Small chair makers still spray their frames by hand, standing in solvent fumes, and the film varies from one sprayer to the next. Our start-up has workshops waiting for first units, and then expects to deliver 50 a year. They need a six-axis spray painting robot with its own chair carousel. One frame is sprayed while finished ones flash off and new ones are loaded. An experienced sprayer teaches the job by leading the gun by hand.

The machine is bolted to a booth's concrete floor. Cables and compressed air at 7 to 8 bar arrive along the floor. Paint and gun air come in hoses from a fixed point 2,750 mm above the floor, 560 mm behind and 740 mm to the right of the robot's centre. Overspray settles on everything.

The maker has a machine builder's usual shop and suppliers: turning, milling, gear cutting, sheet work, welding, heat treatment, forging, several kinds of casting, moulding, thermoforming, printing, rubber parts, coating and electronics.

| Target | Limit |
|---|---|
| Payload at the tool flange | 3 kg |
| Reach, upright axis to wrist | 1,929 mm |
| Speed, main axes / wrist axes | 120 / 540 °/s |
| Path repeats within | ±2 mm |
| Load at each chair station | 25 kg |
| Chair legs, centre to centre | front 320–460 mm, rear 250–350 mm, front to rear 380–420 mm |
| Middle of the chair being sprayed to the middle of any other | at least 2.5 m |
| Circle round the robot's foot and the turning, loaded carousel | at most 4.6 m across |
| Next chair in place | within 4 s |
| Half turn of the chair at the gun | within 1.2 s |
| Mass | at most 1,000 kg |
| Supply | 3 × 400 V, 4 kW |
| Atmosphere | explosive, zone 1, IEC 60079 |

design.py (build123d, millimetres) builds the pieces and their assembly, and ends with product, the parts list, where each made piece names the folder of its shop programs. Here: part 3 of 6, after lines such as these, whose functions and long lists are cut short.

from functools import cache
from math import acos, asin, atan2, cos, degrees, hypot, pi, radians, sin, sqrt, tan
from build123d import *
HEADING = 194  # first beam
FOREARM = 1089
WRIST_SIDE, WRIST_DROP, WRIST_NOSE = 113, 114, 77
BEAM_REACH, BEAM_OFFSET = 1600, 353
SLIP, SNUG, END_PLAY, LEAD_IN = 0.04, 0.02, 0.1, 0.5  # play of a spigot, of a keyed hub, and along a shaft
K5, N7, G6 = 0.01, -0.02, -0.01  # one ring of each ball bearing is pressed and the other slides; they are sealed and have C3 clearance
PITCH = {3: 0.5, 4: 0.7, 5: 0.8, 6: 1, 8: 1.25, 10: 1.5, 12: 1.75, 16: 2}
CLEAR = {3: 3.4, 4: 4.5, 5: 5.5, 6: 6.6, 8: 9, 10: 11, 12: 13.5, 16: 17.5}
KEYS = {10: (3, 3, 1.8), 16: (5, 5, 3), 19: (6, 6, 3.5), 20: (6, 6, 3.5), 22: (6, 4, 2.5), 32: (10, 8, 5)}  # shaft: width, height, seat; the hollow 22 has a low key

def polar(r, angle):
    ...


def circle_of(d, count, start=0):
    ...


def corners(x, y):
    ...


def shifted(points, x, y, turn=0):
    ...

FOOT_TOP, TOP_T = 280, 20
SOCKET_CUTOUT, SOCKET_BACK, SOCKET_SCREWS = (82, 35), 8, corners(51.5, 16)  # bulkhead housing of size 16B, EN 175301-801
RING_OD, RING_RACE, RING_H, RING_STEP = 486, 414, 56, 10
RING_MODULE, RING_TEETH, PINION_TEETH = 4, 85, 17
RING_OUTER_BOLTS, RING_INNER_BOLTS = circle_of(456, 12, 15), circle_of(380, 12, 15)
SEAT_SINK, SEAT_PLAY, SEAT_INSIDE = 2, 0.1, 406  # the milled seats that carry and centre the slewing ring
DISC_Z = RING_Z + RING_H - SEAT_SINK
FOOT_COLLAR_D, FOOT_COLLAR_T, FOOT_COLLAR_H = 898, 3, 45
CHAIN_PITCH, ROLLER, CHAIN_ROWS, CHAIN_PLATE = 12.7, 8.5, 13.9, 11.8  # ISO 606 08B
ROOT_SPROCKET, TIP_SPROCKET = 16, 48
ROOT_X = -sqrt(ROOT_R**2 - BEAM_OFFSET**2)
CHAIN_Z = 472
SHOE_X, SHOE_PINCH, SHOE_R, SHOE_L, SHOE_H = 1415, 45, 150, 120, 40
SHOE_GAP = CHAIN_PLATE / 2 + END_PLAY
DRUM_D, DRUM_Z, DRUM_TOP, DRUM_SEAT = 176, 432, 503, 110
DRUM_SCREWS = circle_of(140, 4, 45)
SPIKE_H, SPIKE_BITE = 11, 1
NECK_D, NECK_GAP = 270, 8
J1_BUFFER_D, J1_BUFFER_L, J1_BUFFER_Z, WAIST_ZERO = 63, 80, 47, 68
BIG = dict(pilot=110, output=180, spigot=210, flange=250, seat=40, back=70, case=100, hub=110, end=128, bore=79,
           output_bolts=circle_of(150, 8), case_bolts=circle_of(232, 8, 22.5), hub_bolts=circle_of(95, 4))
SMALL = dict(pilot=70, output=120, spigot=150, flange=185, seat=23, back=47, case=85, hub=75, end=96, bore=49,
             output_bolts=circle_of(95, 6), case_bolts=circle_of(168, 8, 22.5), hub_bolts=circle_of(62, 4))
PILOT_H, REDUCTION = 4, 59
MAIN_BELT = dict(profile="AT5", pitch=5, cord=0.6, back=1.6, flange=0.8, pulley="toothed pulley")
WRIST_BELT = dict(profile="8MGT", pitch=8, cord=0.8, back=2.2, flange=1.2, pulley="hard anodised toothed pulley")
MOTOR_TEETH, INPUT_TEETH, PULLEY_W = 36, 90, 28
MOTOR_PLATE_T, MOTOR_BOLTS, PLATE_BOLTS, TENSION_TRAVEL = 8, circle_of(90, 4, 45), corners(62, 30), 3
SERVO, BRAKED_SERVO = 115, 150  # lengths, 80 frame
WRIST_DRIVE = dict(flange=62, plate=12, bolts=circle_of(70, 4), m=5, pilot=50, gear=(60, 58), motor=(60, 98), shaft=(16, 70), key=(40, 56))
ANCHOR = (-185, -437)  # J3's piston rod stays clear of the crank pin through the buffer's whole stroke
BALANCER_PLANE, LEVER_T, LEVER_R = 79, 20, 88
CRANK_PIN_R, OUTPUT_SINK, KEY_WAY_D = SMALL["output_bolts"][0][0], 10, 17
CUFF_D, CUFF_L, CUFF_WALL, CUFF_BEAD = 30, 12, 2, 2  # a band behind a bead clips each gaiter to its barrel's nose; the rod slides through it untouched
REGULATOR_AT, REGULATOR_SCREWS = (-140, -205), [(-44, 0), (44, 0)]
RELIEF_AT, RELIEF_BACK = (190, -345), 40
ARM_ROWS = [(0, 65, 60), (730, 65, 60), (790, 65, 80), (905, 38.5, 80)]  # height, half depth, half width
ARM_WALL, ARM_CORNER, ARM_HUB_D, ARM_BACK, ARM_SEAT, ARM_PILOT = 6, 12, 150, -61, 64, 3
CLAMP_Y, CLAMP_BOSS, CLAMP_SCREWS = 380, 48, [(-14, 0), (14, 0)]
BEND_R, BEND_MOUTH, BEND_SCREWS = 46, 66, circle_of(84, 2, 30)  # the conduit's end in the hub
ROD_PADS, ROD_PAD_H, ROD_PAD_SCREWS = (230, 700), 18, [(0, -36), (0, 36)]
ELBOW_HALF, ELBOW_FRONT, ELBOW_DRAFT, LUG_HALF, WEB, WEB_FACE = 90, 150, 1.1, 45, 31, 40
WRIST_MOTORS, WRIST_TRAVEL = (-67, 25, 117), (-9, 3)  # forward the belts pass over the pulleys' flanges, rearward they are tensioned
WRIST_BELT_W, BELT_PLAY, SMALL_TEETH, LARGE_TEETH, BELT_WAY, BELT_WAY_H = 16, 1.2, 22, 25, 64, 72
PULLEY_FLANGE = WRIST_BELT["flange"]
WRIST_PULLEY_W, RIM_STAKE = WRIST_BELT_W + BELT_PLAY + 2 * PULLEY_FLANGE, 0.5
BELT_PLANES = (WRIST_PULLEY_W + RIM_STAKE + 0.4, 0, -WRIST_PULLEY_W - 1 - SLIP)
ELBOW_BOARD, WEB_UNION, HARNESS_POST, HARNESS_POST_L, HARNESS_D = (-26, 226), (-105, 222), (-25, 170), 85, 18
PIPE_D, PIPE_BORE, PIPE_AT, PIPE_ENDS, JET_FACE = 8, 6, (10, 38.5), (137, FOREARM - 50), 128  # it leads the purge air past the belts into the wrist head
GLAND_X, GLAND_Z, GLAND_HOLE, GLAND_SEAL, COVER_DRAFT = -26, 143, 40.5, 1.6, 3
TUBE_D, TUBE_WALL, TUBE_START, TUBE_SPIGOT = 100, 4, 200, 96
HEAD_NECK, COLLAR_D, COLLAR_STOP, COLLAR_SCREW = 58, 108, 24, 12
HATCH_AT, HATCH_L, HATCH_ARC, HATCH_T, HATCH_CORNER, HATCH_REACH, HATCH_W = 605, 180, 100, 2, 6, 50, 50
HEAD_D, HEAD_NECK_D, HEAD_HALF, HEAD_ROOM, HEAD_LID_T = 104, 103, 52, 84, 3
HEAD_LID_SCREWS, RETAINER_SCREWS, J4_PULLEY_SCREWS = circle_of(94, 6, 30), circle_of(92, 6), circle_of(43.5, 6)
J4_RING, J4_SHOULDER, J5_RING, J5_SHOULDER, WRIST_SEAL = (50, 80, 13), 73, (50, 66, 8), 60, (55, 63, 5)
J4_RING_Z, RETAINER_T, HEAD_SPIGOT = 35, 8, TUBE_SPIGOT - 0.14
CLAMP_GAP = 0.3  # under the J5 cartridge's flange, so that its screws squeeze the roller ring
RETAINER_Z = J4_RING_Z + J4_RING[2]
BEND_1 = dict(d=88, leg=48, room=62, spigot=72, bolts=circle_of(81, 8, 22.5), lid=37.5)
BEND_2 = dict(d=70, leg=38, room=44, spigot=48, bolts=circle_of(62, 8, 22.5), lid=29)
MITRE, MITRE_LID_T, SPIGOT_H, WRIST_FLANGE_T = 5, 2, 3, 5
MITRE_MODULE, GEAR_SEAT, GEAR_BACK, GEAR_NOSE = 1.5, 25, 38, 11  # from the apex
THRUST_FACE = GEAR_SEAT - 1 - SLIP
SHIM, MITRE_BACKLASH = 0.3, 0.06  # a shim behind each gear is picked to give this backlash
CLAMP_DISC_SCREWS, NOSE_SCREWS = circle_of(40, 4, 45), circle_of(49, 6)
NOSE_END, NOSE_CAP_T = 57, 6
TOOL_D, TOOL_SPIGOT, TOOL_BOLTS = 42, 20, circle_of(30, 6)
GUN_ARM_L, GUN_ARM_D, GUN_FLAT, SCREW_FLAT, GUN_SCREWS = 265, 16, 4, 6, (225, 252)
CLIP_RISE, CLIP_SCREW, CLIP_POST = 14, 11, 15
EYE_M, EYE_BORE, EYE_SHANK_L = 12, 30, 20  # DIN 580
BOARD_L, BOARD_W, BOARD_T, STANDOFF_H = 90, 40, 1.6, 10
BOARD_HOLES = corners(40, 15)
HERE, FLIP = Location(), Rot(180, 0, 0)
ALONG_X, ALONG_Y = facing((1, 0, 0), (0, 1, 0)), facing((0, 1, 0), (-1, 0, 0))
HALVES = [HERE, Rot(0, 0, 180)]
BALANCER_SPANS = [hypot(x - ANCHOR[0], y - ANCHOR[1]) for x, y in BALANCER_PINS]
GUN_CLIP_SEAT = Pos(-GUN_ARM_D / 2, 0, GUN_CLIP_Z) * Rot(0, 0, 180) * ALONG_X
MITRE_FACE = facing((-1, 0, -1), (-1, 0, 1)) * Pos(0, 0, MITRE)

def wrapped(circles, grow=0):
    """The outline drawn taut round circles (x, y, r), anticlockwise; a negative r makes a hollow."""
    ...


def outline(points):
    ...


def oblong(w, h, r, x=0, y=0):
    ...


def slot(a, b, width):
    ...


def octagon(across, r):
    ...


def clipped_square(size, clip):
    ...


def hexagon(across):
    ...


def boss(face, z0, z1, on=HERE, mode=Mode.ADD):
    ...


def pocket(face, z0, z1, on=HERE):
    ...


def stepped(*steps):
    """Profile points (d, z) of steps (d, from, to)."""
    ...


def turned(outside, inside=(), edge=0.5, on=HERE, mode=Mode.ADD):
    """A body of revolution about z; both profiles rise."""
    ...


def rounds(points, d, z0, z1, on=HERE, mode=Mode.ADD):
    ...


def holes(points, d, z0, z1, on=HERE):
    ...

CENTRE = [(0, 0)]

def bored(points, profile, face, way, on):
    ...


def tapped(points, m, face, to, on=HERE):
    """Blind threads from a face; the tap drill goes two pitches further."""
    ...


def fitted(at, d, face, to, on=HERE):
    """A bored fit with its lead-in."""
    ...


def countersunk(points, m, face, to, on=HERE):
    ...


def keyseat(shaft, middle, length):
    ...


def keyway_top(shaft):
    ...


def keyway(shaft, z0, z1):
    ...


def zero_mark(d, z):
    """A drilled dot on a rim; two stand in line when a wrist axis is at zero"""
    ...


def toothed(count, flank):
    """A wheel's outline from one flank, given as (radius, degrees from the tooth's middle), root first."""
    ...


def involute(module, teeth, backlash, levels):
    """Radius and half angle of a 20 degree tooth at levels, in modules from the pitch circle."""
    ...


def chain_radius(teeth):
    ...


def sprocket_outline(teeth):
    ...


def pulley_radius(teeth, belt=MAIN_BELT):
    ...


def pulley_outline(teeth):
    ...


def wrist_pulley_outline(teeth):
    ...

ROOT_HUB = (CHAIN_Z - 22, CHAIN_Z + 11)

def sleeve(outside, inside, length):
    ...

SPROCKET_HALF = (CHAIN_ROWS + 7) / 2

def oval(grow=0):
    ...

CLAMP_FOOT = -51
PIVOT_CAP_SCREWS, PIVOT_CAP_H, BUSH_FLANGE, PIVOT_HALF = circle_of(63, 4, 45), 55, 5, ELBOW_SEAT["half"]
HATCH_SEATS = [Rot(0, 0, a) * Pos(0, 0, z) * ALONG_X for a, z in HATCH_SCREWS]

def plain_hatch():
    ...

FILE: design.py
def make_forearm_hatch():
    r = HATCH_CORNER
    with BuildPart() as p:
        add(plain_hatch())
        for u, v in corners(1, 1):
            corner = Rot(0, 0, u * (HATCH_ARC / 2 - degrees(asin(2 * r / (TUBE_D + 2 * HATCH_T + 1))))) * Pos(0, 0, v * (HATCH_L / 2 - r)) * ALONG_X
            pocket(outline(shifted(corners(r, r), u * r, v * r)) - Face(Wire.make_circle(r)), 40, TUBE_D, corner)
        for seat in HATCH_SEATS:
            holes(CENTRE, CLEAR[3], 40, TUBE_D, seat)
    return p.part


COLLAR_SEATS = [Rot(0, 0, 60 * k) * Pos(0, 0, COLLAR_SCREW) * ALONG_X for k in range(6)]


def make_forearm_collar():
    with BuildPart() as p:
        turned([(COLLAR_D, 0), (COLLAR_D, 52), (104, 64)], stepped((TUBE_SPIGOT, 0, COLLAR_STOP), (TUBE_D + 0.2, COLLAR_STOP, 64)))
        for seat in COLLAR_SEATS:
            countersunk(CENTRE, 5, COLLAR_D / 2, 45, seat)
    return p.part


# ======== Wrist
def head_body():
    with BuildPart() as p:
        rounds(CENTRE, HEAD_D, -HEAD_HALF, HEAD_HALF)
        turned([(98, 0), (HEAD_NECK_D, HEAD_NECK)], edge=0, on=ALONG_X)
    return p.part


def head_room(prints=0):
    with BuildPart() as p:
        rounds(CENTRE, HEAD_ROOM, -HEAD_HALF - 1 - prints, J4_RING_Z - 3)
        boss(oblong(BELT_WAY_H, BELT_WAY, 8), 0, HEAD_NECK + COLLAR_STOP + prints, ALONG_X)
    return p.part


RETAINER_SEAT = RETAINER_Z - END_PLAY  # the retainer bears on the ring alone

def make_wrist_head():
    with BuildPart() as p:
        add(head_body())
        rounds(CENTRE, HEAD_SPIGOT, HEAD_NECK, HEAD_NECK + COLLAR_STOP - 2, ALONG_X)
        add(head_room(), mode=Mode.SUBTRACT)
        holes(CENTRE, HEAD_D + 1, RETAINER_SEAT, HEAD_HALF)
        holes(CENTRE, J4_SHOULDER, 0, HEAD_HALF)
        fitted((0, 0), J4_RING[1], RETAINER_SEAT, J4_RING_Z)
        tapped(RETAINER_SCREWS, 4, RETAINER_SEAT, RETAINER_SEAT - 9)
        tapped(HEAD_LID_SCREWS, 3, -HEAD_HALF, 8 - HEAD_HALF)
        bored([(PIPE_AT[0], -PIPE_AT[1])], [(0, 0), (PIPE_D + 2.2, 0), (PIPE_D + 0.2, 1), (PIPE_D + 0.2, 44), (0, 44)], HEAD_NECK + COLLAR_STOP - 2, -1, ALONG_X)
        for seat in COLLAR_SEATS:
            holes(CENTRE, 5, 25, 50, Pos(HEAD_NECK, 0) * ALONG_X * seat)
    return p.part


def make_head_lid():
    with BuildPart() as p:
        rounds(CENTRE, HEAD_D, 0, HEAD_LID_T)
        countersunk(HEAD_LID_SCREWS, 3, HEAD_LID_T, 0)
    return p.part


def make_ring_retainer():
    seal = RETAINER_T - WRIST_SEAL[2]
    with BuildPart() as p:
        turned(stepped((HEAD_D, 0, RETAINER_T)), stepped((J4_SHOULDER, 0, 1), (J5_SHOULDER, 1, seal), (WRIST_SEAL[1], seal, RETAINER_T)), 0.3)
        countersunk(RETAINER_SCREWS, 4, RETAINER_T, 0)
        zero_mark(HEAD_D, RETAINER_T / 2)
    return p.part


J4_FACE, J4_END = WRIST_SIDE - BEND_1["leg"], 18
J5_RING_Z, J5_FACE = BEND_1["leg"] - SPIGOT_H, WRIST_DROP - BEND_2["leg"]


def make_j4_shaft():
    top = J4_FACE + SPIGOT_H - 0.2
    with BuildPart() as p:
        turned(stepped((50, J4_END, RETAINER_Z), (55, RETAINER_Z, J4_FACE - WRIST_FLANGE_T), (BEND_1["d"], J4_FACE - WRIST_FLANGE_T, J4_FACE), (BEND_1["spigot"] - SLIP, J4_FACE, top)),
               stepped((37, J4_END, J4_FACE), (33, J4_FACE, top)), 0.3)
        holes(BEND_1["bolts"], CLEAR[3], J4_FACE - WRIST_FLANGE_T, J4_FACE)
        tapped(J4_PULLEY_SCREWS, 3, J4_END, J4_END + 9)
        zero_mark(BEND_1["d"], J4_FACE - WRIST_FLANGE_T / 2)
    return p.part


GEAR_KEY_L, PULLEY_KEY_L, RUN_OUT = 12, 16, 8  # a gear's key seat runs out at the shaft's end
LARGE_KEY, SMALL_KEY = (GEAR_SEAT + GEAR_BACK) / 2, (GEAR_NOSE + THRUST_FACE) / 2  # from the apex


def gear_seat(middle, end):
    return middle + end * RUN_OUT / 2, GEAR_KEY_L + RUN_OUT


WRIST_KEYSEATS = {"J5 tube": [(BELT_PLANES[1], PULLEY_KEY_L), gear_seat(WRIST_SIDE - LARGE_KEY, 1)], "J5 shaft": [gear_seat(LARGE_KEY, -1)],
                  "J6 spindle": [(BELT_PLANES[2], PULLEY_KEY_L), gear_seat(WRIST_SIDE - SMALL_KEY, 1)],
                  "J6 idler": [gear_seat(SMALL_KEY, -1), gear_seat(WRIST_DROP - SMALL_KEY, 1)], "Tool flange": [gear_seat(SMALL_KEY, -1)]}  # middle and length


def keyseats(shaft, name):
    for seat in WRIST_KEYSEATS[name]:
        keyseat(shaft, *seat)


def make_j5_tube():
    half, top = WRIST_PULLEY_W / 2, WRIST_SIDE - GEAR_SEAT
    with BuildPart() as p:
        turned(stepped((22 - SNUG, -half, half), (25 + K5, half, J4_END + 7), (28, J4_END + 7, J4_FACE - 7), (25 + K5, J4_FACE - 7, WRIST_SIDE - GEAR_BACK), (22 - SNUG, WRIST_SIDE - GEAR_BACK, top)),
               stepped((14, -half, top)), 0.3)
        keyseats(22, "J5 tube")
    return p.part


SPINDLE_END = BELT_PLANES[2] - WRIST_PULLEY_W / 2


def spindle(name, z0, z1):
    with BuildPart() as p:
        turned(stepped((10, z0, z1)))
        tapped(CENTRE, 4, z0, z0 + 8.5)
        tapped(CENTRE, 4, z1, z1 - 8.5)
        keyseats(10, name)
    return p.part


def make_j6_spindle():
    return spindle("J6 spindle", SPINDLE_END, WRIST_SIDE - GEAR_NOSE)


def make_j6_idler():
    return spindle("J6 idler", GEAR_NOSE, WRIST_DROP - GEAR_NOSE)


def mitred(d, leg, cut):
    """Two legs, along z and x, that meet in a mitre; the outer corner is cut off."""
    with BuildPart() as p:
        rounds(CENTRE, d, -d, leg)
        split(bisect_by=Plane((0, 0, 0), z_dir=(-1, 0, 1)))
        mirror(about=Plane((0, 0, 0), z_dir=(-1, 0, 1)))
        split(bisect_by=Plane(MITRE_FACE).offset(cut - MITRE), keep=Keep.BOTTOM)
    return p.part


def lid_screws(bend):
    return [at for x, y in circle_of(2 * bend["lid"], 8, 22.5)[:2] for at in corners(round(x * sqrt(2) - MITRE, 1), round(y, 1))]


def wrist_bend(bend):
    leg = bend["leg"]
    with BuildPart() as p:
        add(mitred(bend["d"], leg, MITRE))
        add(mitred(bend["room"], leg + 1, MITRE + 1), mode=Mode.SUBTRACT)
        for face in (HERE, ALONG_X):
            fitted((0, 0), bend["spigot"], leg, leg - SPIGOT_H, face)
            tapped(bend["bolts"], 3, leg, leg - 6, face)
        tapped(lid_screws(bend), 3, 0, -5, MITRE_FACE)
    return p.part


def mitre_lid(bend):
    with BuildPart() as p:
        with BuildSketch():
            Ellipse(round(bend["d"] / sqrt(2) - MITRE - 1), bend["d"] / 2 - 1.5)
        extrude(amount=MITRE_LID_T)
        holes(lid_screws(bend), CLEAR[3], 0, MITRE_LID_T)
    return p.part


def make_j5_housing():
    return wrist_bend(BEND_1)


def make_j6_housing():
    return wrist_bend(BEND_2)


def make_j5_lid():
    return mitre_lid(BEND_1)


def make_j6_lid():
    return mitre_lid(BEND_2)


CARTRIDGE_END = 66


def make_j5_cartridge():
    leg, end = BEND_1["leg"], J5_RING_Z + CLAMP_GAP + 0.2
    with BuildPart() as p:
        turned(stepped((BEND_1["spigot"] - SLIP, end, leg + CLAMP_GAP), (BEND_1["d"], leg + CLAMP_GAP, leg + WRIST_FLANGE_T), (74, leg + WRIST_FLANGE_T, CARTRIDGE_END)),
               stepped((J5_RING[1], end, J5_RING_Z + 8), (J5_SHOULDER, J5_RING_Z + 8, CARTRIDGE_END - 5), (WRIST_SEAL[1], CARTRIDGE_END - 5, CARTRIDGE_END)), 0.3)
        holes(BEND_1["bolts"], CLEAR[3], leg, leg + WRIST_FLANGE_T)
        zero_mark(74, CARTRIDGE_END - 3)
    return p.part


def make_j5_shaft():
    end = WRIST_DROP - GEAR_SEAT
    with BuildPart() as p:
        turned(stepped((22 - SNUG, GEAR_SEAT, GEAR_BACK), (28, GEAR_BACK, J5_RING_Z + 0.1), (50, J5_RING_Z + 0.1, J5_RING_Z + 8), (55, J5_RING_Z + 8, J5_FACE - WRIST_FLANGE_T),
                       (BEND_2["d"], J5_FACE - WRIST_FLANGE_T, J5_FACE), (BEND_2["spigot"] - SLIP, J5_FACE, J5_FACE + 2.8), (22, J5_FACE + 2.8, end)), stepped((14, GEAR_SEAT, end)), 0.3)
        holes(BEND_2["bolts"], CLEAR[3], J5_FACE - WRIST_FLANGE_T, J5_FACE)
        tapped(CLAMP_DISC_SCREWS, 3, J5_RING_Z + 0.1, J5_RING_Z + 8)
        keyseats(22, "J5 shaft")
        zero_mark(BEND_2["d"], J5_FACE - WRIST_FLANGE_T / 2)
    return p.part


def make_clamp_disc():
    with BuildPart() as p:
        rounds(CENTRE, 55, 0, 3)
        holes(CENTRE, 28.4, 0, 3)
        countersunk(CLAMP_DISC_SCREWS, 3, 3, 0)
    return p.part


def make_j6_nose():
    leg = BEND_2["leg"]
    with BuildPart() as p:
        turned(stepped((BEND_2["spigot"] - SLIP, leg - 2.8, leg), (BEND_2["d"], leg, leg + WRIST_FLANGE_T), (56, leg + WRIST_FLANGE_T, NOSE_END)),
               stepped((33, leg - 2.8, leg), (37, leg, NOSE_END)), 0.3)
        holes(BEND_2["bolts"], CLEAR[3], leg, leg + WRIST_FLANGE_T)
        tapped(NOSE_SCREWS, 3, NOSE_END, NOSE_END - 7)
    return p.part


def make_nose_cap():
    with BuildPart() as p:
        turned(stepped((56, 0, NOSE_CAP_T)), stepped((32, 0, 2), (35, 2, NOSE_CAP_T)), 0.3)
        holes(NOSE_SCREWS, CLEAR[3], 0, NOSE_CAP_T)
        zero_mark(56, NOSE_CAP_T / 2)
    return p.part


def make_tool_flange():
    back, seat = NOSE_END + NOSE_CAP_T + 1, BEND_2["leg"] + 0.3
    with BuildPart() as p:
        turned(stepped((10 - SNUG, GEAR_NOSE + 0.3, seat), (25 + K5, seat, NOSE_END), (28, NOSE_END, back), (TOOL_D, back, WRIST_NOSE), (TOOL_SPIGOT - 0.02, WRIST_NOSE, WRIST_NOSE + 3)), edge=0.3)
        tapped(TOOL_BOLTS, 6, WRIST_NOSE, WRIST_NOSE - 7.5)
        tapped(CENTRE, 4, GEAR_NOSE + 0.3, GEAR_NOSE + 9)
        keyseats(10, "Tool flange")
        zero_mark(TOOL_D, back + 3)
    return p.part


def make_nose_spacer():
    return sleeve(28, 25.1, NOSE_END - BEND_2["leg"] - 14)


def make_gear_spacer():
    with BuildPart() as p:
        turned([(18, THRUST_FACE), (18, 30), (28, 35), (28, BEND_2["leg"])], stepped((10.2, THRUST_FACE, BEND_2["leg"])), 0.3)
    return p.part


def make_elbow_spacer():
    return sleeve(32, 25.2, 2 * PIVOT_HALF - 30)


def make_gun_adapter():
    with BuildPart() as p:
        turned(stepped((TOOL_D, 0, 10), (19.5, 10, 30)), stepped((TOOL_SPIGOT + SNUG, 0, 4), (GUN_ARM_D + SNUG, 4, 30)), 0.3)
        holes(TOOL_BOLTS, CLEAR[6], 0, 10)
    return p.part


GUN_FLAT_FROM = GUN_ARM_L - 55


def make_gun_arm():
    with BuildPart() as p:
        turned(stepped((GUN_ARM_D, 6, GUN_ARM_L)))
        for flat, side in zip((GUN_FLAT, SCREW_FLAT), HALVES):
            pocket(outline([(flat, -10), (10, -10), (10, 10), (flat, 10)]), GUN_FLAT_FROM, GUN_ARM_L, side)
        holes([(0, z) for z in GUN_SCREWS], CLEAR[5], -10, 10, ALONG_X)
        holes(CENTRE, 4, -GUN_ARM_D - 1, 1, GUN_CLIP_SEAT)
    return p.part


PULLEY_WEB, SMALL_RIM, LARGE_RIM, RIM_SEAT = 10, 58, 66, 55


def input_pulley(size, teeth=True):
    with BuildPart() as p:
        turned(stepped((size["hub"] + 10, -3, 0), (2 * pulley_radius(INPUT_TEETH) + 2 * teeth, 0, PULLEY_W)), stepped((size["hub"] + SLIP, -3, 0), (size["bore"], 0, PULLEY_WEB), (122, PULLEY_WEB, PULLEY_W)), 0.3)
        if teeth:
            boss(pulley_outline(INPUT_TEETH), -3, PULLEY_W, Rot(0, 0, 180 / INPUT_TEETH), Mode.INTERSECT)
        holes(size["hub_bolts"], CLEAR[5], 0, PULLEY_WEB)
        if size is SMALL:
            holes(circle_of(2 * CRANK_PIN_R, 2), KEY_WAY_D, -3, PULLEY_WEB)  # the output's screws pass here
    return p.part


J4_PULLEY_ENDS = [BELT_PLANES[0] + s * WRIST_PULLEY_W / 2 for s in (-1, 1)]
J4_PULLEY_FACE = J4_PULLEY_ENDS[0] - RIM_STAKE


def make_j4_pulley(teeth=True, staked=True):
    """It also clamps J4's roller ring. Its shoulders are rolled over the two flanges."""
    low, high = J4_PULLEY_ENDS
    with BuildPart() as p:
        turned(stepped((RIM_SEAT, J4_PULLEY_FACE, low + PULLEY_FLANGE), (2 * pulley_radius(LARGE_TEETH, WRIST_BELT), low + PULLEY_FLANGE, high - PULLEY_FLANGE), (RIM_SEAT, high - PULLEY_FLANGE, high + RIM_STAKE),
                       (RIM_SEAT - 1, high + RIM_STAKE, J4_RING_Z)), stepped((33, J4_PULLEY_FACE, J4_END - END_PLAY), (50 + SLIP, J4_END - END_PLAY, J4_RING_Z)), 0)
        if teeth:
            boss(wrist_pulley_outline(LARGE_TEETH), 0, J4_RING_Z, mode=Mode.INTERSECT)
        for z in (J4_PULLEY_FACE, high) if staked else ():
            turned(stepped((RIM_SEAT + 0.6, z, z + RIM_STAKE)), stepped((RIM_SEAT - 1, z, z + RIM_STAKE)), 0)
        countersunk(J4_PULLEY_SCREWS, 3, J4_PULLEY_FACE, J4_END)
    return p.part


def make_pulley_flange():
    with BuildPart() as p:
        rounds(CENTRE, LARGE_RIM, 0, PULLEY_FLANGE)
        holes(CENTRE, RIM_SEAT + SEAT_PLAY, 0, PULLEY_FLANGE)
    return p.part


def make_encoder_board():
    with BuildPart() as p:
        boss(outline(corners(BOARD_L / 2, BOARD_W / 2)), 0, BOARD_T)
        holes(BOARD_HOLES, 3.2, 0, BOARD_T)
    return p.part


# ======== Bought parts
def sold_as(builder, name, **facts):
    """The built shape, with its entry for the list of pieces."""
    part = Part(builder.part.wrapped)
    part.entry = {"bought": name, **facts}
    return part


def threads(points, m, z0, z1, on=HERE, male=False, pitch=None):
    return [{"male": male, "d": m, "pitch": pitch or PITCH[m], "from": list((on * Pos(x, y, z0)).position), "to": list((on * Pos(x, y, z1)).position)} for x, y in points]


@cache
def cap_screw(m, length):
    head, key = {3: (5.5, 2.5), 4: (7, 3), 5: (8.5, 4), 6: (10, 5), 8: (13, 6), 10: (16, 8), 12: (18, 10)}[m]
    with BuildPart() as p:
        turned(stepped((m, -length, 0), (head, 0, 0.9 * m)) + [(head - 0.2 * m, m)], edge=0)
        pocket(hexagon(key), 0.45 * m, m)
    return sold_as(p, f"ISO4762 M{m}x{length}")


@cache
def button_screw(m, length):
    head, key = {3: (5.7, 2), 4: (7.6, 2.5), 5: (9.5, 3), 6: (10.5, 4), 8: (14, 5), 10: (17.5, 6)}[m]
    with BuildPart() as p:
        turned(stepped((m, -length, 0), (head, 0, 0.08 * m)) + [(0.82 * head, 0.33 * m), (1.25 * key, 0.55 * m)], edge=0)
        pocket(hexagon(key), 0.22 * m, m)
    return sold_as(p, f"ISO7380 M{m}x{length}")


ACROSS_FLATS = {8: 13, 12: 18, 16: 24}


@cache
def hex_screw(m, length):
    with BuildPart() as p:
        rounds(CENTRE, m, -length, 0)
        boss(hexagon(ACROSS_FLATS[m]), 0, 0.64 * m)
    return sold_as(p, f"ISO4017 M{m}x{length}")


@cache
def flat_screw(m, length):
    with BuildPart() as p:
        turned([(m, -length), (m, -0.62 * m), (2.24 * m, 0)], edge=0)
        pocket(hexagon({3: 2, 4: 2.5, 5: 3, 6: 4}[m]), -0.44 * m, 0)
    return sold_as(p, f"ISO10642 M{m}x{length}")


@cache
def set_screw(m, length):
    with BuildPart() as p:
        turned([(m - 1.2, -length), (m, 0.6 - length), (m, 0)], edge=0)
        pocket(hexagon(m / 2), -0.4 * length, 0)
    return sold_as(p, f"ISO4026 M{m}x{length}")


@cache
def nut(standard, m):
    across = ACROSS_FLATS[m]
    height = m / 2 if standard == "ISO4035" else {8: 6.8, 12: 10.8, 16: 14.8}[m]
    with BuildPart() as p:
        boss(hexagon(across), 0, height)
        if standard == "ISO7040":
            turned([(0.94 * across, height), (0.8 * across, height + 0.3 * m)], edge=0)
        holes(CENTRE, m, 0, 2 * m)
    return sold_as(p, f"{standard} M{m}")


def plain_ring(inside, outside, width, name, **facts):
    with BuildPart() as p:
        turned(stepped((outside, 0, width)), stepped((inside, 0, width)), 0)
    return sold_as(p, name, **facts)


@cache
def washer(m):
    return plain_ring(*{8: (8.4, 16, 1.6), 12: (13, 24, 2.5), 16: (17, 30, 3)}[m], f"ISO7089 M{m}")


def end_washer(m, d, t):
    return plain_ring(m + 0.4, d, t, f"shaft end washer {m + 0.4} x {d} x {t}", material="steel", finish="zinc steel")


def stud(m, length):
    with BuildPart() as p:
        turned(stepped((m, -length, 0)), edge=0.6)
    return sold_as(p, f"ROD M{m}x{length}")


@cache
def dowel(d, length):
    with BuildPart() as p:
        turned(stepped((d + 0.01, 0, length)), edge=0.1 * d)  # m6
    return sold_as(p, f"ISO2338 {d}x{length}")


@cache
def key(shaft, length):
    width, height, _ = KEYS[shaft]
    with BuildPart() as p:
        boss(slot((0, (width - length) / 2), (0, (length - width) / 2), width), 0, height)
    return sold_as(p, f"parallel key DIN 6885 A {width} x {height} x {length}", material="steel C45")


BEARINGS = {6205: (25, 52, 15), 6004: (20, 42, 12), 6805: (25, 37, 7)}


def race(d, z0, z1, middle, size):
    """The face between the rings of a bearing; its balls or rollers hold them together."""
    return [(d, z0), (d, middle - size), (d + 2 * size, middle), (d, middle + size), (d, z1)]


@cache
def inner_ring(number):
    bore, outside, width = BEARINGS[number]
    with BuildPart() as p:
        turned(race(bore + 0.32 * (outside - bore), 0, width, width / 2, width / 6), stepped((bore, 0, width)), 0)
    return sold_as(p, f"BEARING {number}")


@cache
def outer_ring(number):
    bore, outside, width = BEARINGS[number]
    with BuildPart() as p:
        turned(stepped((outside, 0, width)), race(bore + 0.32 * (outside - bore) + 0.1, 0, width, width / 2, width / 6), 0.3)
    return sold_as(p, f"BEARING {number}")


@cache
def roller_ring(size, inner):
    bore, outside, width = size
    parting = (bore + outside) / 2 - 1
    with BuildPart() as p:
        if inner:
            turned(race(parting, 0, width, width / 2, 2), stepped((bore, 0, width)), 0)
        else:
            turned(stepped((outside, 0, width)), race(parting + 0.06, 0, width, width / 2, 2), 0)
    return sold_as(p, f"crossed roller bearing {bore} x {outside} x {width}", material="bearing steel 100Cr6", grams=135 if size == J4_RING else 40)


def needle_bearing():
    return plain_ring(10.04, 14.05, 10, "drawn cup needle bearing HK1010", material="bearing steel 100Cr6", grams=4)  # the cup is oversize until pressed


def lip_seal(shaft, outside, width):
    with BuildPart() as p:
        turned(stepped((outside + 0.3, 0, width)), [(outside - 2.5, 0), (outside - 2.5, width - 1.5), (shaft + 2, width - 1.5), (shaft + 1.5, 1), (shaft, 1), (shaft + 0.6, width)], 0)
    return sold_as(p, f"shaft seal {shaft} x {outside} x {width} FKM", material="rubber FKM", finish="black rubber")


def make_disc_seal():
    """It sits astride the collar's rim; the lip presses under the disc."""
    inner, outer, lip = FOOT_COLLAR_D - 2 * FOOT_COLLAR_T, FOOT_COLLAR_D, DISC_Z - FOOT_TOP - FOOT_COLLAR_H + 0.4
    with BuildPart() as p:
        turned([(inner, -6), (inner, 0), (outer, 0), (outer, -6), (outer + 3, -6), (outer + 3, 2), (inner, 2), (outer, lip)], [(inner - 3, -6), (inner - 3, 2), (outer - 2, lip)], 0)
    return sold_as(p, f"edge seal with a top lip for {FOOT_COLLAR_T} mm sheet, cut from the roll", material="rubber NBR", finish="black rubber")


def make_neck_seal():
    """Stretched on the neck; the lip presses on the flange plate."""
    with BuildPart() as p:
        turned([(NECK_D + d, z) for d, z in ((21, -0.4), (22, 1), (5, 8.5), (22, 9), (16, 18))], [(NECK_D - 2, NECK_GAP), (NECK_D - 2, 18)], 0)
    return sold_as(p, "V-ring for a 270 shaft", material="rubber NBR", finish="black rubber")


@cache
def circlip(bore, groove, t):
    with BuildPart() as p:
        turned(stepped((groove, 0, t)), stepped((bore - 5, 0, t)), 0)
        pocket(outline([(0, 0), (bore, -10), (bore, 10)]), 0, t)
    return sold_as(p, f"circlip DIN 472 {bore} x {t}", material="spring steel", finish="blackened steel", flexible=True)


def make_slewing_outer():
    top = RING_H - RING_STEP
    with BuildPart() as p:
        turned(stepped((RING_OD, 0, top)), race(RING_RACE + 0.1, 0, top, RING_H / 2, 7), 0)
        holes(RING_OUTER_BOLTS, 12, 0, 24)
    return sold_as(p, "slewing ring bearing 486 x 332 x 56, inner teeth m4 z85, sealed", material="alloy steel 42CrMo4", finish="steel", grams=15000,
                   threads=threads(RING_OUTER_BOLTS, 12, 0, 24))


def make_slewing_inner():
    with BuildPart() as p:
        turned(race(RING_RACE, RING_STEP, RING_H, RING_H / 2, 7), edge=0)
        pocket(toothed(RING_TEETH, involute(RING_MODULE, RING_TEETH, -0.3, (-0.85, 0.1, 1.25))), 0, RING_H, Rot(0, 0, -HEADING))
        holes(RING_INNER_BOLTS, 12, RING_H - 24, RING_H)
    return sold_as(p, "slewing ring bearing 486 x 332 x 56, inner teeth m4 z85, sealed", material="alloy steel 42CrMo4", finish="steel", grams=14000,
                   threads=threads(RING_INNER_BOLTS, 12, RING_H, RING_H - 24))


def duplex_rows(teeth):
    for z in (-SPROCKET_HALF, SPROCKET_HALF - 7):
        boss(sprocket_outline(teeth), z, z + 7)
    rounds(CENTRE, 2 * chain_radius(teeth) - 15, -SPROCKET_HALF, SPROCKET_HALF)


def make_root_sprocket():
    low, high = (z - CHAIN_Z for z in ROOT_HUB)
    with BuildPart() as p:
        duplex_rows(ROOT_SPROCKET)
        rounds(CENTRE, 48, low, high)
        holes(CENTRE, 20, low, high)
        keyway(20, low, high)
    return sold_as(p, f"sprocket ISO 606 08B-2 z{ROOT_SPROCKET}, bore 20 keyed", material="steel C45", finish="blackened steel")


def make_tip_sprocket():
    with BuildPart() as p:
        duplex_rows(TIP_SPROCKET)
        holes(CENTRE, DRUM_SEAT, -SPROCKET_HALF, SPROCKET_HALF)
        holes(DRUM_SCREWS, CLEAR[8], -SPROCKET_HALF, SPROCKET_HALF)
    return sold_as(p, "plate sprocket ISO 606 08B-2 z48, bore 110", material="steel C45", finish="blackened steel")


def make_beam_chain():
    half, pinch = CHAIN_ROWS / 2 + 7, SHOE_R + SHOE_GAP
    tip, root = (BEAM_REACH, 0, chain_radius(TIP_SPROCKET)), (ROOT_X, 0, chain_radius(ROOT_SPROCKET))
    circles = [tip, (SHOE_X, SHOE_PINCH + pinch, -pinch), root, (SHOE_X, -SHOE_PINCH - pinch, -pinch)]
    with BuildPart() as p:
        boss(wrapped(circles, CHAIN_PLATE / 2) - wrapped(circles, -CHAIN_PLATE / 2), -half, half)
        for x, y, r in (tip, root):
            for z in (-CHAIN_ROWS / 2, CHAIN_ROWS / 2):
                holes([(x, y)], 2 * r + CHAIN_PLATE + 1, z - 3.6, z + 3.6)
    return sold_as(p, "roller chain ISO 606 08B-2, 294 links", material="steel", finish="blackened steel", grams=5000)


def toothed_belt(large, small, centres, width, name, grams, belt=MAIN_BELT):
    circles = [(0, 0, pulley_radius(large, belt)), (centres, 0, pulley_radius(small, belt))]
    with BuildPart() as p:
        boss(wrapped(circles, belt["back"]) - wrapped(circles, 0.05), -width / 2, width / 2)
    return sold_as(p, name, material="rubber", finish="black rubber", grams=grams)


def wrist_belt(k):
    """A belt of the kind that stands in for roller chain (Poly Chain GT Carbon), as it carries a wrist axis's whole torque."""
    centres, pitch = FOREARM + WRIST_MOTORS[k], WRIST_BELT["pitch"]
    length = pitch * round(2 * centres / pitch + (LARGE_TEETH + SMALL_TEETH) / 2)
    name = f"toothed belt {WRIST_BELT['profile']} {length} x {WRIST_BELT_W}, {pitch} mm pitch, high-torque polyurethane, carbon cord, antistatic"
    return toothed_belt(LARGE_TEETH, SMALL_TEETH, centres, WRIST_BELT_W, name, 180, WRIST_BELT)


@cache
def flanged_pulley(teeth, width, bore, rim, screw=0, wrist=False):
    belt, toothing = (WRIST_BELT, wrist_pulley_outline) if wrist else (MAIN_BELT, pulley_outline)
    r = pulley_radius(teeth, belt)
    with BuildPart() as p:
        boss(toothing(teeth), -width / 2, width / 2)
        for s in (-1, 1):
            rounds(CENTRE, rim, s * width / 2, s * (width / 2 - belt["flange"]))
        holes(CENTRE, bore, -width / 2, width / 2)
        keyway(round(bore), -width / 2, width / 2)
        if screw:
            holes(CENTRE, screw, 0, r + 1, ALONG_X)
    return sold_as(p, f"{belt['pulley']} {belt['profile']} z{teeth}, bore {bore:.0f} H7 keyed", material="aluminium 7075-T6", threads=threads(CENTRE, screw, r, keyway_top(bore), ALONG_X) if screw else [])


def reducer_name(size):
    return f"hollow cycloidal reducer {size['flange']} mm, {REDUCTION}:1, with taper roller output bearings and seals"


def reducer_case(size, grams):
    with BuildPart() as p:
        spigot = size["spigot"] - 0.06
        turned(stepped((spigot, 6, size["seat"]), (size["flange"], size["seat"], size["back"]), (spigot, size["back"], size["case"])), race(size["output"] + 0.1, 6, size["case"], 45, 6), 1)
        holes(size["case_bolts"], 8 if size is BIG else CLEAR[8], size["seat"], size["back"])
    return sold_as(p, reducer_name(size), material="steel", finish="blackened steel", grams=grams, threads=threads(size["case_bolts"], 8, size["back"], size["seat"]) if size is BIG else [])


def reducer_output(size, grams):
    with BuildPart() as p:
        turned(stepped((size["pilot"] - SLIP, -PILOT_H, 0)) + race(size["output"], 0, size["case"], 45, 6), stepped((size["bore"], -PILOT_H, 10)) + race(size["hub"] + 0.1, 10, size["case"], 45, 4))
        if size is BIG:
            holes(size["output_bolts"], 10, 0, 22)
        else:
            holes(size["output_bolts"], 10.5, 0, size["case"])
            holes(size["output_bolts"], 16.6, size["case"] - OUTPUT_SINK, size["case"])
    return sold_as(p, reducer_name(size), material="steel", finish="steel", grams=grams, threads=threads(size["output_bolts"], 10, 0, 22) if size is BIG else [])


def reducer_input(size, grams):
    with BuildPart() as p:
        turned(race(size["hub"], 10.5, size["end"], 45, 4), stepped((size["bore"], 10.5, size["end"])))
        holes(size["hub_bolts"], 5, size["end"] - 12, size["end"])
    return sold_as(p, reducer_name(size), material="steel", finish="steel", grams=grams, threads=threads(size["hub_bolts"], 5, size["end"], size["end"] - 12))


def motor_sockets(frame, end):
    """The mouths of a servo's power and encoder sockets."""
    return [Pos(0, frame / 2 + 9, end + z) * ALONG_Y for z in (45, 14)]


def servo_body(frame, length, on=HERE):
    """Stator, brake or end shield, encoder cap and the two sockets, from the front face toward -z."""
    end = -length
    boss(clipped_square(frame, frame / 16), -8, 0, on)
    boss(clipped_square(frame, 0.31 * frame), end + 60, -8, on)
    boss(clipped_square(frame - 3, 0.3 * frame), end + 58, end + 60, on)
    boss(clipped_square(frame, 0.31 * frame), end + 28, end + 58, on)
    turned(stepped((frame - 6, end, end + 28)), edge=2, on=on)
    for mouth, (w, h, depth) in zip(motor_sockets(frame, end), ((14.4, 10.2, 9), (10.5, 7.5, 6))):
        boss(outline(corners(w / 2 + 2, h / 2 + 2)), -16, 0, on * mouth)
        pocket(outline(corners(w / 2, h / 2)), -depth - 0.2, 0, on * mouth)


def servo_name(length):
    return "AC servo motor 750 W 400 V 2.4 N m 3000 rpm, 80 frame, safety-rated batteryless multi-turn absolute encoder" + (", 24 V brake" if length == BRAKED_SERVO else "")


def servo_case(length):
    with BuildPart() as p:
        servo_body(80, length)
        rounds(CENTRE, 70, 0, 3)
        turned(stepped((40.1, -60.1, -9.9), (19.1, -9.9, 3)), edge=0, mode=Mode.SUBTRACT)
        holes(MOTOR_BOLTS, CLEAR[6], -8, 0)
    return sold_as(p, servo_name(length), material="aluminium", finish="black paint", grams=2900 if length == BRAKED_SERVO else 2100)


def servo_rotor(length):
    with BuildPart() as p:
        turned(stepped((40, -60, -10), (19, -10, 35)))
        keyseat(19, 22, 22)
    return sold_as(p, servo_name(length), material="steel", grams=700)


GEARMOTORS = {32: ("right-angle servo gearmotor 750 W 400 V, helical-hypoid gearbox 80:1 on taper roller bearings for 480 N m of tilt, batteryless multi-turn absolute encoder, 24 V brake 1.3 N m", 10800),
              19: ("right-angle servo gearmotor 400 W 400 V, helical-hypoid gearbox 20:1, batteryless multi-turn absolute encoder, 24 V brake", 5000),
              16: ("planetary servo gearmotor 200 W 400 V 0.64 N m, up to 5000 rpm, gearbox 32:1, safety-rated batteryless multi-turn absolute encoder, 24 V brake", 2300)}  # by shaft


def motor_seat(size):
    """Where the motor meets its gearbox."""
    gear_d, gear_l = size["gear"]
    return Pos(-gear_d / 2, 0, -size["level"]) * Rot(0, 90, 0) if "level" in size else Pos(0, 0, -gear_l)


def gearmotor_case(size):
    (gear_d, gear_l), (frame, length), (name, grams) = size["gear"], size["motor"], GEARMOTORS[size["shaft"][0]]
    wrist = size is WRIST_DRIVE
    with BuildPart() as p:
        boss(clipped_square(size["flange"], 4), -size["plate"], 0, Rot(0, 0, 45 * wrist))
        rounds(CENTRE, gear_d - 1, -gear_l, 0)
        rounds(CENTRE, size["pilot"], 0, 4)
        servo_body(frame, length, motor_seat(size))
        if not wrist:
            boss(clipped_square(frame, frame / 16), 0, gear_d / 2, motor_seat(size))
            holes(CENTRE, 12.1, -size["level"] - 10.1, -30)
        turned(stepped((30.1, -40.1, 0.1), (12.1, 0.1, rotor_reach(size) + 6)), edge=0, on=motor_seat(size), mode=Mode.SUBTRACT)
        turned(stepped((42.1, -30.1, -13.9), (size["shaft"][0] + 0.1, -13.9, 4)), edge=0, mode=Mode.SUBTRACT)
        holes(size["bolts"], size["m"] if wrist else CLEAR[size["m"]], -size["plate"], 0)
    return sold_as(p, name, material="aluminium", finish="black paint", grams=grams - 500, threads=threads(size["bolts"], size["m"], 0, -size["plate"]) if wrist else [])


def gearmotor_output(size):
    name, _ = GEARMOTORS[size["shaft"][0]]
    tail = [(12, -size["level"] - 10, -30)] if "level" in size else []
    with BuildPart() as p:
        turned(stepped(*tail, (42, -30, -14), (size["shaft"][0], -14, size["shaft"][1])))
        keyseat(size["shaft"][0], *size["key"])
    return sold_as(p, name, material="steel")


def rotor_reach(size):
    gear_d, gear_l = size["gear"]
    return gear_d / 2 - 6.3 if "level" in size else gear_l - 30.3


def gearmotor_rotor(size):
    name, _ = GEARMOTORS[size["shaft"][0]]
    with BuildPart() as p:
        turned(stepped((30, -40, 0), (12, 0, rotor_reach(size))), on=motor_seat(size))
    return sold_as(p, name, material="steel")

@cache
def mitre_gear(teeth, face, bore, front, back, hub):
    """Straight bevel gear 1:1 with its apex at the origin and a gap on +x."""
    cone, m = MITRE_MODULE * teeth / sqrt(2), MITRE_MODULE
    toe = 1 - face / cone
    heel = lambda level, f=1: (sqrt(2) * (cone + level * m) * f, (cone - level * m) * f / sqrt(2))
    flank = [polar(r, 180 / (teeth * sqrt(2)) - a) for r, a in involute(m, teeth * sqrt(2), MITRE_BACKLASH / 2, (-1.25, -0.6, 0, 0.55, 1.1))]
    gap = [Vector(u / sqrt(2), s * v, (2 * cone - u) / sqrt(2)) for s in (1, -1) for u, v in flank[::s]]
    near, far = ([v * f for v in gap] for f in (toe - 0.05, 1.05))
    cutter = Solid(Shell([outline(near), outline(far), *(outline([near[k - 1], near[k], far[k], far[k - 1]]) for k in range(len(gap)))])).fix()
    dish = heel(-1.6, toe)
    with BuildPart() as p:
        turned([(dish[0], front), dish, heel(1, toe), heel(1), heel(-2.4), (heel(-2.4)[0], max(heel(-2.4)[1] + 1, front + 5)), (hub, max(heel(-2.4)[1] + 1, front + 5)), (hub, back)]
               if front > dish[1] else [(17, front), (17, dish[1]), dish, heel(1, toe), heel(1), heel(-2.4), (hub, heel(-2.4)[1]), (hub, back)], stepped((bore, front, back)), 0)
        add([Rot(0, 0, 360 * k / teeth) * cutter for k in range(teeth)], mode=Mode.SUBTRACT)
        keyway(round(bore), front, back)
    return sold_as(p, f"mitre gear m{m} z{teeth}, case-hardened and ground, bore {bore:.0f} H7 keyed", material="case-hardening steel 16MnCr5", finish="steel")


def large_mitre():
    return mitre_gear(34, 8, 22, GEAR_SEAT, GEAR_BACK - SHIM, 34)


def small_mitre():
    return mitre_gear(22, 6.5, 10 + SNUG, GEAR_NOSE, THRUST_FACE - SHIM, 20)


def shim(bore, outside):
    return plain_ring(bore + 0.1, outside, SHIM, f"shim ring DIN 988 {bore} x {outside} x {SHIM}", material="spring steel")


def cylinder_name(size):
    return f"low-friction air cylinder ISO 21287 {size['bore']} x {size['stroke']}, with rear eye, rod eye and gaiter collar"


def cylinder_port(size):
    return Pos(size["eye"] + size["length"] - 12, 0, size["square"] / 2 + 14)


def eye(x, pin=16):
    turned(stepped((40, -7.6, 7.6), (pin + 10, 7.6, 10.6)), stepped((pin + 4, -7.6, 10.6)), on=Pos(x, 0))


def eye_bush(pin):
    return plain_ring(pin + SLIP, pin + 4.06, 18, f"oiled sintered bronze bush {pin} x {pin + 4} x 18", material="sintered bronze")


def cylinder_barrel(size):
    start, end = size["eye"] + 17, size["eye"] + size["length"]
    port = cylinder_port(size)
    with BuildPart() as p:
        boss(clipped_square(size["square"], 12), size["eye"], end, ALONG_X)
        pocket(clipped_square(200, 1) - octagon(size["square"] - 3, 20), start, end - 22, ALONG_X)
        rounds(CENTRE, CUFF_D, end, end + CUFF_L, ALONG_X)
        eye(0)
        boss(outline([(12, -14), (size["eye"], -26), (size["eye"], 26), (12, 14)]), -7, 7)
        turned(stepped((size["bore"], start, start + size["stroke"] + 20), (20.06, start + size["stroke"] + 20, end + CUFF_L)), edge=0, on=ALONG_X, mode=Mode.SUBTRACT)
        rounds(CENTRE, 17, -15, 0, port)
    return sold_as(p, cylinder_name(size), material="aluminium", finish="aluminium", grams=30 * size["bore"])


def piston_out(k):
    """How far the piston stands from the bottom of its barrel."""
    return BALANCER_SPANS[k] - (hypot(*ANCHOR) - (LEVER_R, CRANK_PIN_R)[k]) + 2


def cylinder_rod(size, k):
    at = size["eye"] + 17 + piston_out(k)
    with BuildPart() as p:
        turned(stepped((size["bore"] - 0.1, at, at + 20), (20, at + 20, BALANCER_SPANS[k] - 34), (14, BALANCER_SPANS[k] - 34, BALANCER_SPANS[k] - 15)), on=ALONG_X)
        eye(BALANCER_SPANS[k], size["pin"])
    return sold_as(p, cylinder_name(size), material="steel", finish="chrome", grams=1200)


REGULATOR_IN, REGULATOR_OUT, REGULATOR_GAUGE = Pos(36, 0, 48) * ALONG_X, Pos(0, 0, 76), Pos(0, -25, 40) * Rot(90, 0, 0)


def make_regulator():
    with BuildPart() as p:
        boss(oblong(102, 40, 4), 0, 4)
        boss(oblong(50, 50, 5), 4, 64)
        turned(stepped((40, 25, 42), (28, 42, 58)), edge=1, on=Pos(0, 0, 34) * ALONG_Y)
        for port in (REGULATOR_IN, REGULATOR_OUT):
            rounds(CENTRE, 17, -13, 0, port)
        holes(CENTRE, 10, -9, 0, REGULATOR_GAUGE)
        holes(REGULATOR_SCREWS, CLEAR[5], 0, 4)
    return sold_as(p, "precision relieving air regulator 0.5 to 8 bar, 700 l/min in and out, with foot, push-in fittings of 8 and 10 mm and a gauge port", material="aluminium", finish="grey paint", grams=350,
                   threads=threads(CENTRE, 10, 0, -9, REGULATOR_GAUGE, pitch=1))


def screw_in_unit(m, pitch, length, across, profile, name, tail=(), **facts):
    with BuildPart() as p:
        turned(stepped(*tail, (m, -length, 0)) + profile, edge=0)
        boss(hexagon(across), 0, 6)
    return sold_as(p, name, threads=threads(CENTRE, m, 0, -length, male=True, pitch=pitch), **facts)


GAUGE_SOCKET = Pos(29, 0, 25) * ALONG_X


def make_pressure_gauge():
    with BuildPart() as p:
        turned(stepped((10, -7, 0), (12, 0, 10), (40, 10, 40)), edge=0)
        boss(hexagon(14), 0, 6)
        rounds(CENTRE, 8, -12, 0, GAUGE_SOCKET)
    return sold_as(p, "pressure gauge 40 mm, 0 to 10 bar, with a limit switch for Ex i circuits and an M8 socket", material="brass", grams=120, threads=threads(CENTRE, 10, 0, -7, male=True, pitch=1))


def make_relief_valve():
    return screw_in_unit(20, 1.5, 15, 27, stepped((24, 0, 8), (44, 8, 16)) + [(38, 20)], "purge outlet valve M20 x 1.5, 75 l/min at 5 mbar, with spark arrester, pressure and flow switches for Ex i circuits and an M12 socket",
                         [(12, -RELIEF_BACK, -28), (16, -28, -15)], material="aluminium", finish="black paint", grams=110)


def make_purge_union():
    return screw_in_unit(12, 1, 16, 17, stepped((11, 0, 12)), "bulkhead push-in union M12 x 1 for 6 mm hose", material="brass", finish="chrome", grams=20)


JET_PORT = Pos(20, 0, 8) * ALONG_X


def make_purge_jet():
    with BuildPart() as p:
        turned(stepped((5, -5, 0), (10, 0, 14)), edge=0)
        boss(hexagon(8), 14, 18)
        rounds(CENTRE, 11, -18, 0, JET_PORT)
        holes(CENTRE, 2, -5, 8)
        holes(CENTRE, 4, -21, 0, JET_PORT)
    return sold_as(p, "push-in banjo fitting M5 for 6 mm hose, 2 mm bore", material="brass", finish="chrome", grams=12, threads=threads(CENTRE, 5, 0, -5, male=True))


def air_inlet(kind=""):
    return screw_in_unit(16, 1.5, 22, 22, stepped((15, 0, 26)), "bulkhead air coupling M16" + kind, material="brass", finish="chrome", grams=60)


INTERLOCK_BACK = 12


def make_interlock_socket():
    return screw_in_unit(20, 1.5, INTERLOCK_BACK, 25, stepped((23, 0, 26)), "panel socket M23, 19 pins, IP67, with a blue collar for Ex i circuits", material="brass", finish="chrome", grams=60)


def thin_nut(m, pitch, across, height, **facts):
    with BuildPart() as p:
        boss(hexagon(across), 0, height)
        holes(CENTRE, m, 0, height)
    return sold_as(p, f"lock nut M{m} x {pitch}", threads=threads(CENTRE, m, 0, height, pitch=pitch), **facts)


SENSOR_TOP, SENSOR_L = 305, 60


def make_home_sensor():
    with BuildPart() as p:
        turned(stepped((12, -SENSOR_L, 0)))
    return sold_as(p, "inductive NAMUR sensor M12 x 60, 4 mm range, 8.2 V, Ex ia IIC T6 Ga, with an M12 socket", material="brass", finish="chrome", grams=35, threads=threads(CENTRE, 12, 0, -SENSOR_L, male=True, pitch=1))


def buffer_sleeve(post, outside, length, shore=90):
    """Stretched on its post."""
    return plain_ring(post - 0.5, outside, length, f"polyurethane buffer sleeve {outside} x {post} x {length}, {shore} Shore A", material="rubber", finish="black rubber")


def make_j1_buffer():
    with BuildPart() as p:
        turned(stepped((10, -12, 0), (J1_BUFFER_D, 0, J1_BUFFER_L)), edge=1)
    return sold_as(p, f"polyurethane stop buffer {J1_BUFFER_D} x {J1_BUFFER_L}, 400 J at 28 mm, with steel end plates and an M10 stud", material="rubber", finish="black rubber", grams=420,
                   threads=threads(CENTRE, 10, 0, -12, male=True))


def make_gaiter_clip():
    inside = CUFF_D + 2 * CUFF_WALL - 0.4
    return plain_ring(inside, inside + 1.2, CUFF_L - 3, "stepless low-profile boot band 34 x 9 x 0.6", material="stainless steel 304", finish="stainless steel", flexible=True)


def make_rod_pad():
    with BuildPart() as p:
        boss(oblong(50, 88, 5), 0, 4)
        extrude(Pos(0, 0, 4) * oblong(48, 54, 5), ROD_PAD_H - 4, taper=8)
        holes(ROD_PAD_SCREWS, CLEAR[6], 0, 4)
    return sold_as(p, "polyurethane buffer pad 50 x 88 x 18, 90 Shore A, with a steel insert", material="rubber", finish="black rubber", grams=130)


SPIKE_POINT = [(6, 3), (0.2, SPIKE_H)]  # 40 degrees


def make_spike():
    with BuildPart() as p:
        turned([(6, -10)] + SPIKE_POINT, edge=0)
        boss(hexagon(10), 0, 3)
    return sold_as(p, "hardened spike M6 x 10", material="stainless steel 420", finish="steel", threads=threads(CENTRE, 6, 0, -10, male=True))


def make_balancer_pin():
    with BuildPart() as p:
        turned(stepped((12, -37, -25), (16, -25, 0), (24, 0, 4)))
        pocket(hexagon(8), -3, 4)
    return sold_as(p, "low-head shoulder screw 16 x 25, M12, hardened", material="steel", finish="blackened steel", threads=threads(CENTRE, 12, -25, -37, male=True))


def standoff(m, length, across):
    with BuildPart() as p:
        boss(hexagon(across), -length, 0)
        rounds(CENTRE, m, -length - m - 3, -length)
        holes(CENTRE, m, -m - 4, 0)
    return sold_as(p, f"hexagon spacer M{m} x {length}, male and female", material="brass", threads=threads(CENTRE, m, 0, -m - 4) + threads(CENTRE, m, -length, -length - m - 3, male=True))


def make_panel_socket():
    with BuildPart() as p:
        boss(oblong(78, 34, 3), -SOCKET_BACK, 0)
        boss(oblong(113, 43, 4), 0, 4)
        boss(oblong(93, 43, 4), 4, 28)
        pocket(oblong(84, 35, 3), 14, 28)
        rounds([(x, 18) for x in (-28, 28)], 6, 21, 27, ALONG_Y)
        rounds([(x, 18) for x in (-28, 28)], 6, -27, -21, ALONG_Y)
        holes(SOCKET_SCREWS, CLEAR[4], 0, 4)
    return sold_as(p, "heavy-duty bulkhead socket 16B, IP65, 40 pins and 2 leading earth contacts on its shell, 500 V 16 A, coded", material="aluminium", finish="grey paint", grams=230)


def make_oval_trim():
    side = ARM_ROWS[0][2]
    with BuildPart() as p:
        boss(oval(5), side - ARM_WALL - 3.5, side + 2.5)
        pocket(oval(6) - oval(), side - ARM_WALL - 1.3, side)
        pocket(oval(-2.5), 0, 2 * side)
    return sold_as(p, "edge trim ring EPDM for a 6 mm wall", material="rubber EPDM", finish="black rubber", grams=45)


CONDUIT_D = 42.5


def make_conduit_clamp():
    with BuildPart() as p:
        boss(wrapped([(0, 0, 28), (-18, CLAMP_FOOT + 2, 2), (18, CLAMP_FOOT + 2, 2)]), -10, 10, ALONG_Y)
        holes(CENTRE, CONDUIT_D, -10, 10, ALONG_Y)
        holes(CLAMP_SCREWS, 5, CLAMP_FOOT, CLAMP_FOOT + 12)
    return sold_as(p, "conduit clamp NW 36, with a sealed outlet for one wire", material="PA6", finish="black plastic", grams=40, threads=threads(CLAMP_SCREWS, 5, CLAMP_FOOT, CLAMP_FOOT + 12))


def make_conduit_bend():
    with BuildPart() as p:
        boss(wrapped([(*BEND_SCREWS[0], 7), (0, 0, 31), (*BEND_SCREWS[1], 7), (0, 0, 31)]), ARM_SEAT - 5, ARM_SEAT)
        rounds(CENTRE, 50, BEND_R, BEND_MOUTH, ALONG_Y)
        with BuildLine(Plane.YZ) as path:
            FilletPolyline((0, ARM_SEAT), (0, 0), (BEND_R + 2, 0), radius=BEND_R)
        for d, mode in ((46, Mode.ADD), (40, Mode.SUBTRACT)):
            sweep(Pos(0, 0, ARM_SEAT) * Face(Wire.make_circle(d / 2)), path.wire(), mode=mode)
        holes(CENTRE, CONDUIT_D, BEND_R + 2, BEND_MOUTH, ALONG_Y)
        holes(BEND_SCREWS, CLEAR[5], ARM_SEAT - 5, ARM_SEAT)
    return sold_as(p, "flanged 90 degree conduit fitting NW 36, IP66, with its gasket", material="PA6", finish="black plastic", grams=90)


def make_harness_clip():
    rise = GLAND_Z - WEB_FACE - HARNESS_POST_L
    with BuildPart() as p:
        boss(oblong(14, 24, 2, 0, 5), 0, 2)
        boss(wrapped([(0, rise, HARNESS_D / 2 + 2), (-5, 1, 1), (5, 1, 1)]), 8, 16, ALONG_Y)
        holes([(0, rise)], HARNESS_D, 8, 16, ALONG_Y)
        holes(CENTRE, CLEAR[6], 0, 2)
    return sold_as(p, f"hinged cable clamp {HARNESS_D} mm, screw-on", material="PA6", finish="black plastic", grams=5)


def make_conduit_gland():
    with BuildPart() as p:
        turned(stepped((40, -10, 0), (54, 0, 8), (50, 8, 36)), stepped((33, -10, 8), (CONDUIT_D, 8, 36)))
    return sold_as(p, "conduit fitting NW 36, M40", material="PA6", finish="black plastic", grams=45, threads=threads(CENTRE, 40, 0, -10, male=True, pitch=1.5))


def make_hose_clip():
    with BuildPart() as p:
        boss(oblong(12, 22, 2, 0, 5), 0, 4)
        boss(wrapped([(0, CLIP_RISE, 9), (-5, 1, 1), (5, 1, 1)]), CLIP_SCREW - 5, CLIP_SCREW + 5, ALONG_Y)
        holes([(0, CLIP_RISE)], 12.5, CLIP_SCREW - 5, CLIP_SCREW + 5, ALONG_Y)
        holes(CENTRE, CLEAR[4], 0, 4)
    return sold_as(p, "hinged hose clip 12 mm, screw-on", material="PA6", finish="black plastic", grams=4)


def make_hose_eye():
    with BuildPart() as p:
        with Locations(Pos(0, 0, EYE_BORE / 2 + EYE_M + 1) * ALONG_Y):
            Torus((EYE_BORE + EYE_M) / 2, EYE_M / 2)
        turned([(EYE_M, -EYE_SHANK_L), (EYE_M, 0), (EYE_BORE, 0), (EYE_BORE, 3), (EYE_M + 4, 9)], edge=0)
    return sold_as(p, f"eye bolt DIN 580 M{EYE_M}, polyamide", material="PA6", finish="white plastic", grams=25, threads=threads(CENTRE, EYE_M, 0, -EYE_SHANK_L, male=True))


def make_star_knob():
    with BuildPart() as p:
        with BuildSketch(Pos(0, 0, 16)) as s:
            Circle(32)
            with PolarLocations(38, 5):
                Circle(14, mode=Mode.SUBTRACT)
            fillet(s.vertices(), 4)
        extrude(amount=16)
        turned(stepped((10, -60, 0), (26, 0, 16)), edge=0)
    return sold_as(p, "star knob DIN 6336 63, M10 x 60", material="steel", finish="black plastic", grams=95, threads=threads(CENTRE, 10, 0, -60, male=True))


def make_slot_nut():
    with BuildPart() as p:
        boss(oblong(36, 24, 2), -10, 0)
        boss(outline(corners(18, 5.3)), 0, 4)
        holes(CENTRE, 10, -10, 0)
        pocket(outline(corners(6, 6)), 0, 4)
    return sold_as(p, "slot nut M10", material="steel", finish="zinc steel", threads=threads(CENTRE, 10, 0, -10))


GUN_AXIS, GUN_BACK, GUN_NOZZLE, GUN_TIP = 30, 185, 332, 376
GUN_PORTS = [Pos(-56, y, 262) * FLIP for y in (-12, 0, 12)]  # atomising air, paint, trigger air
GUN = "automatic air-assisted spray gun with manifold and tip guard"
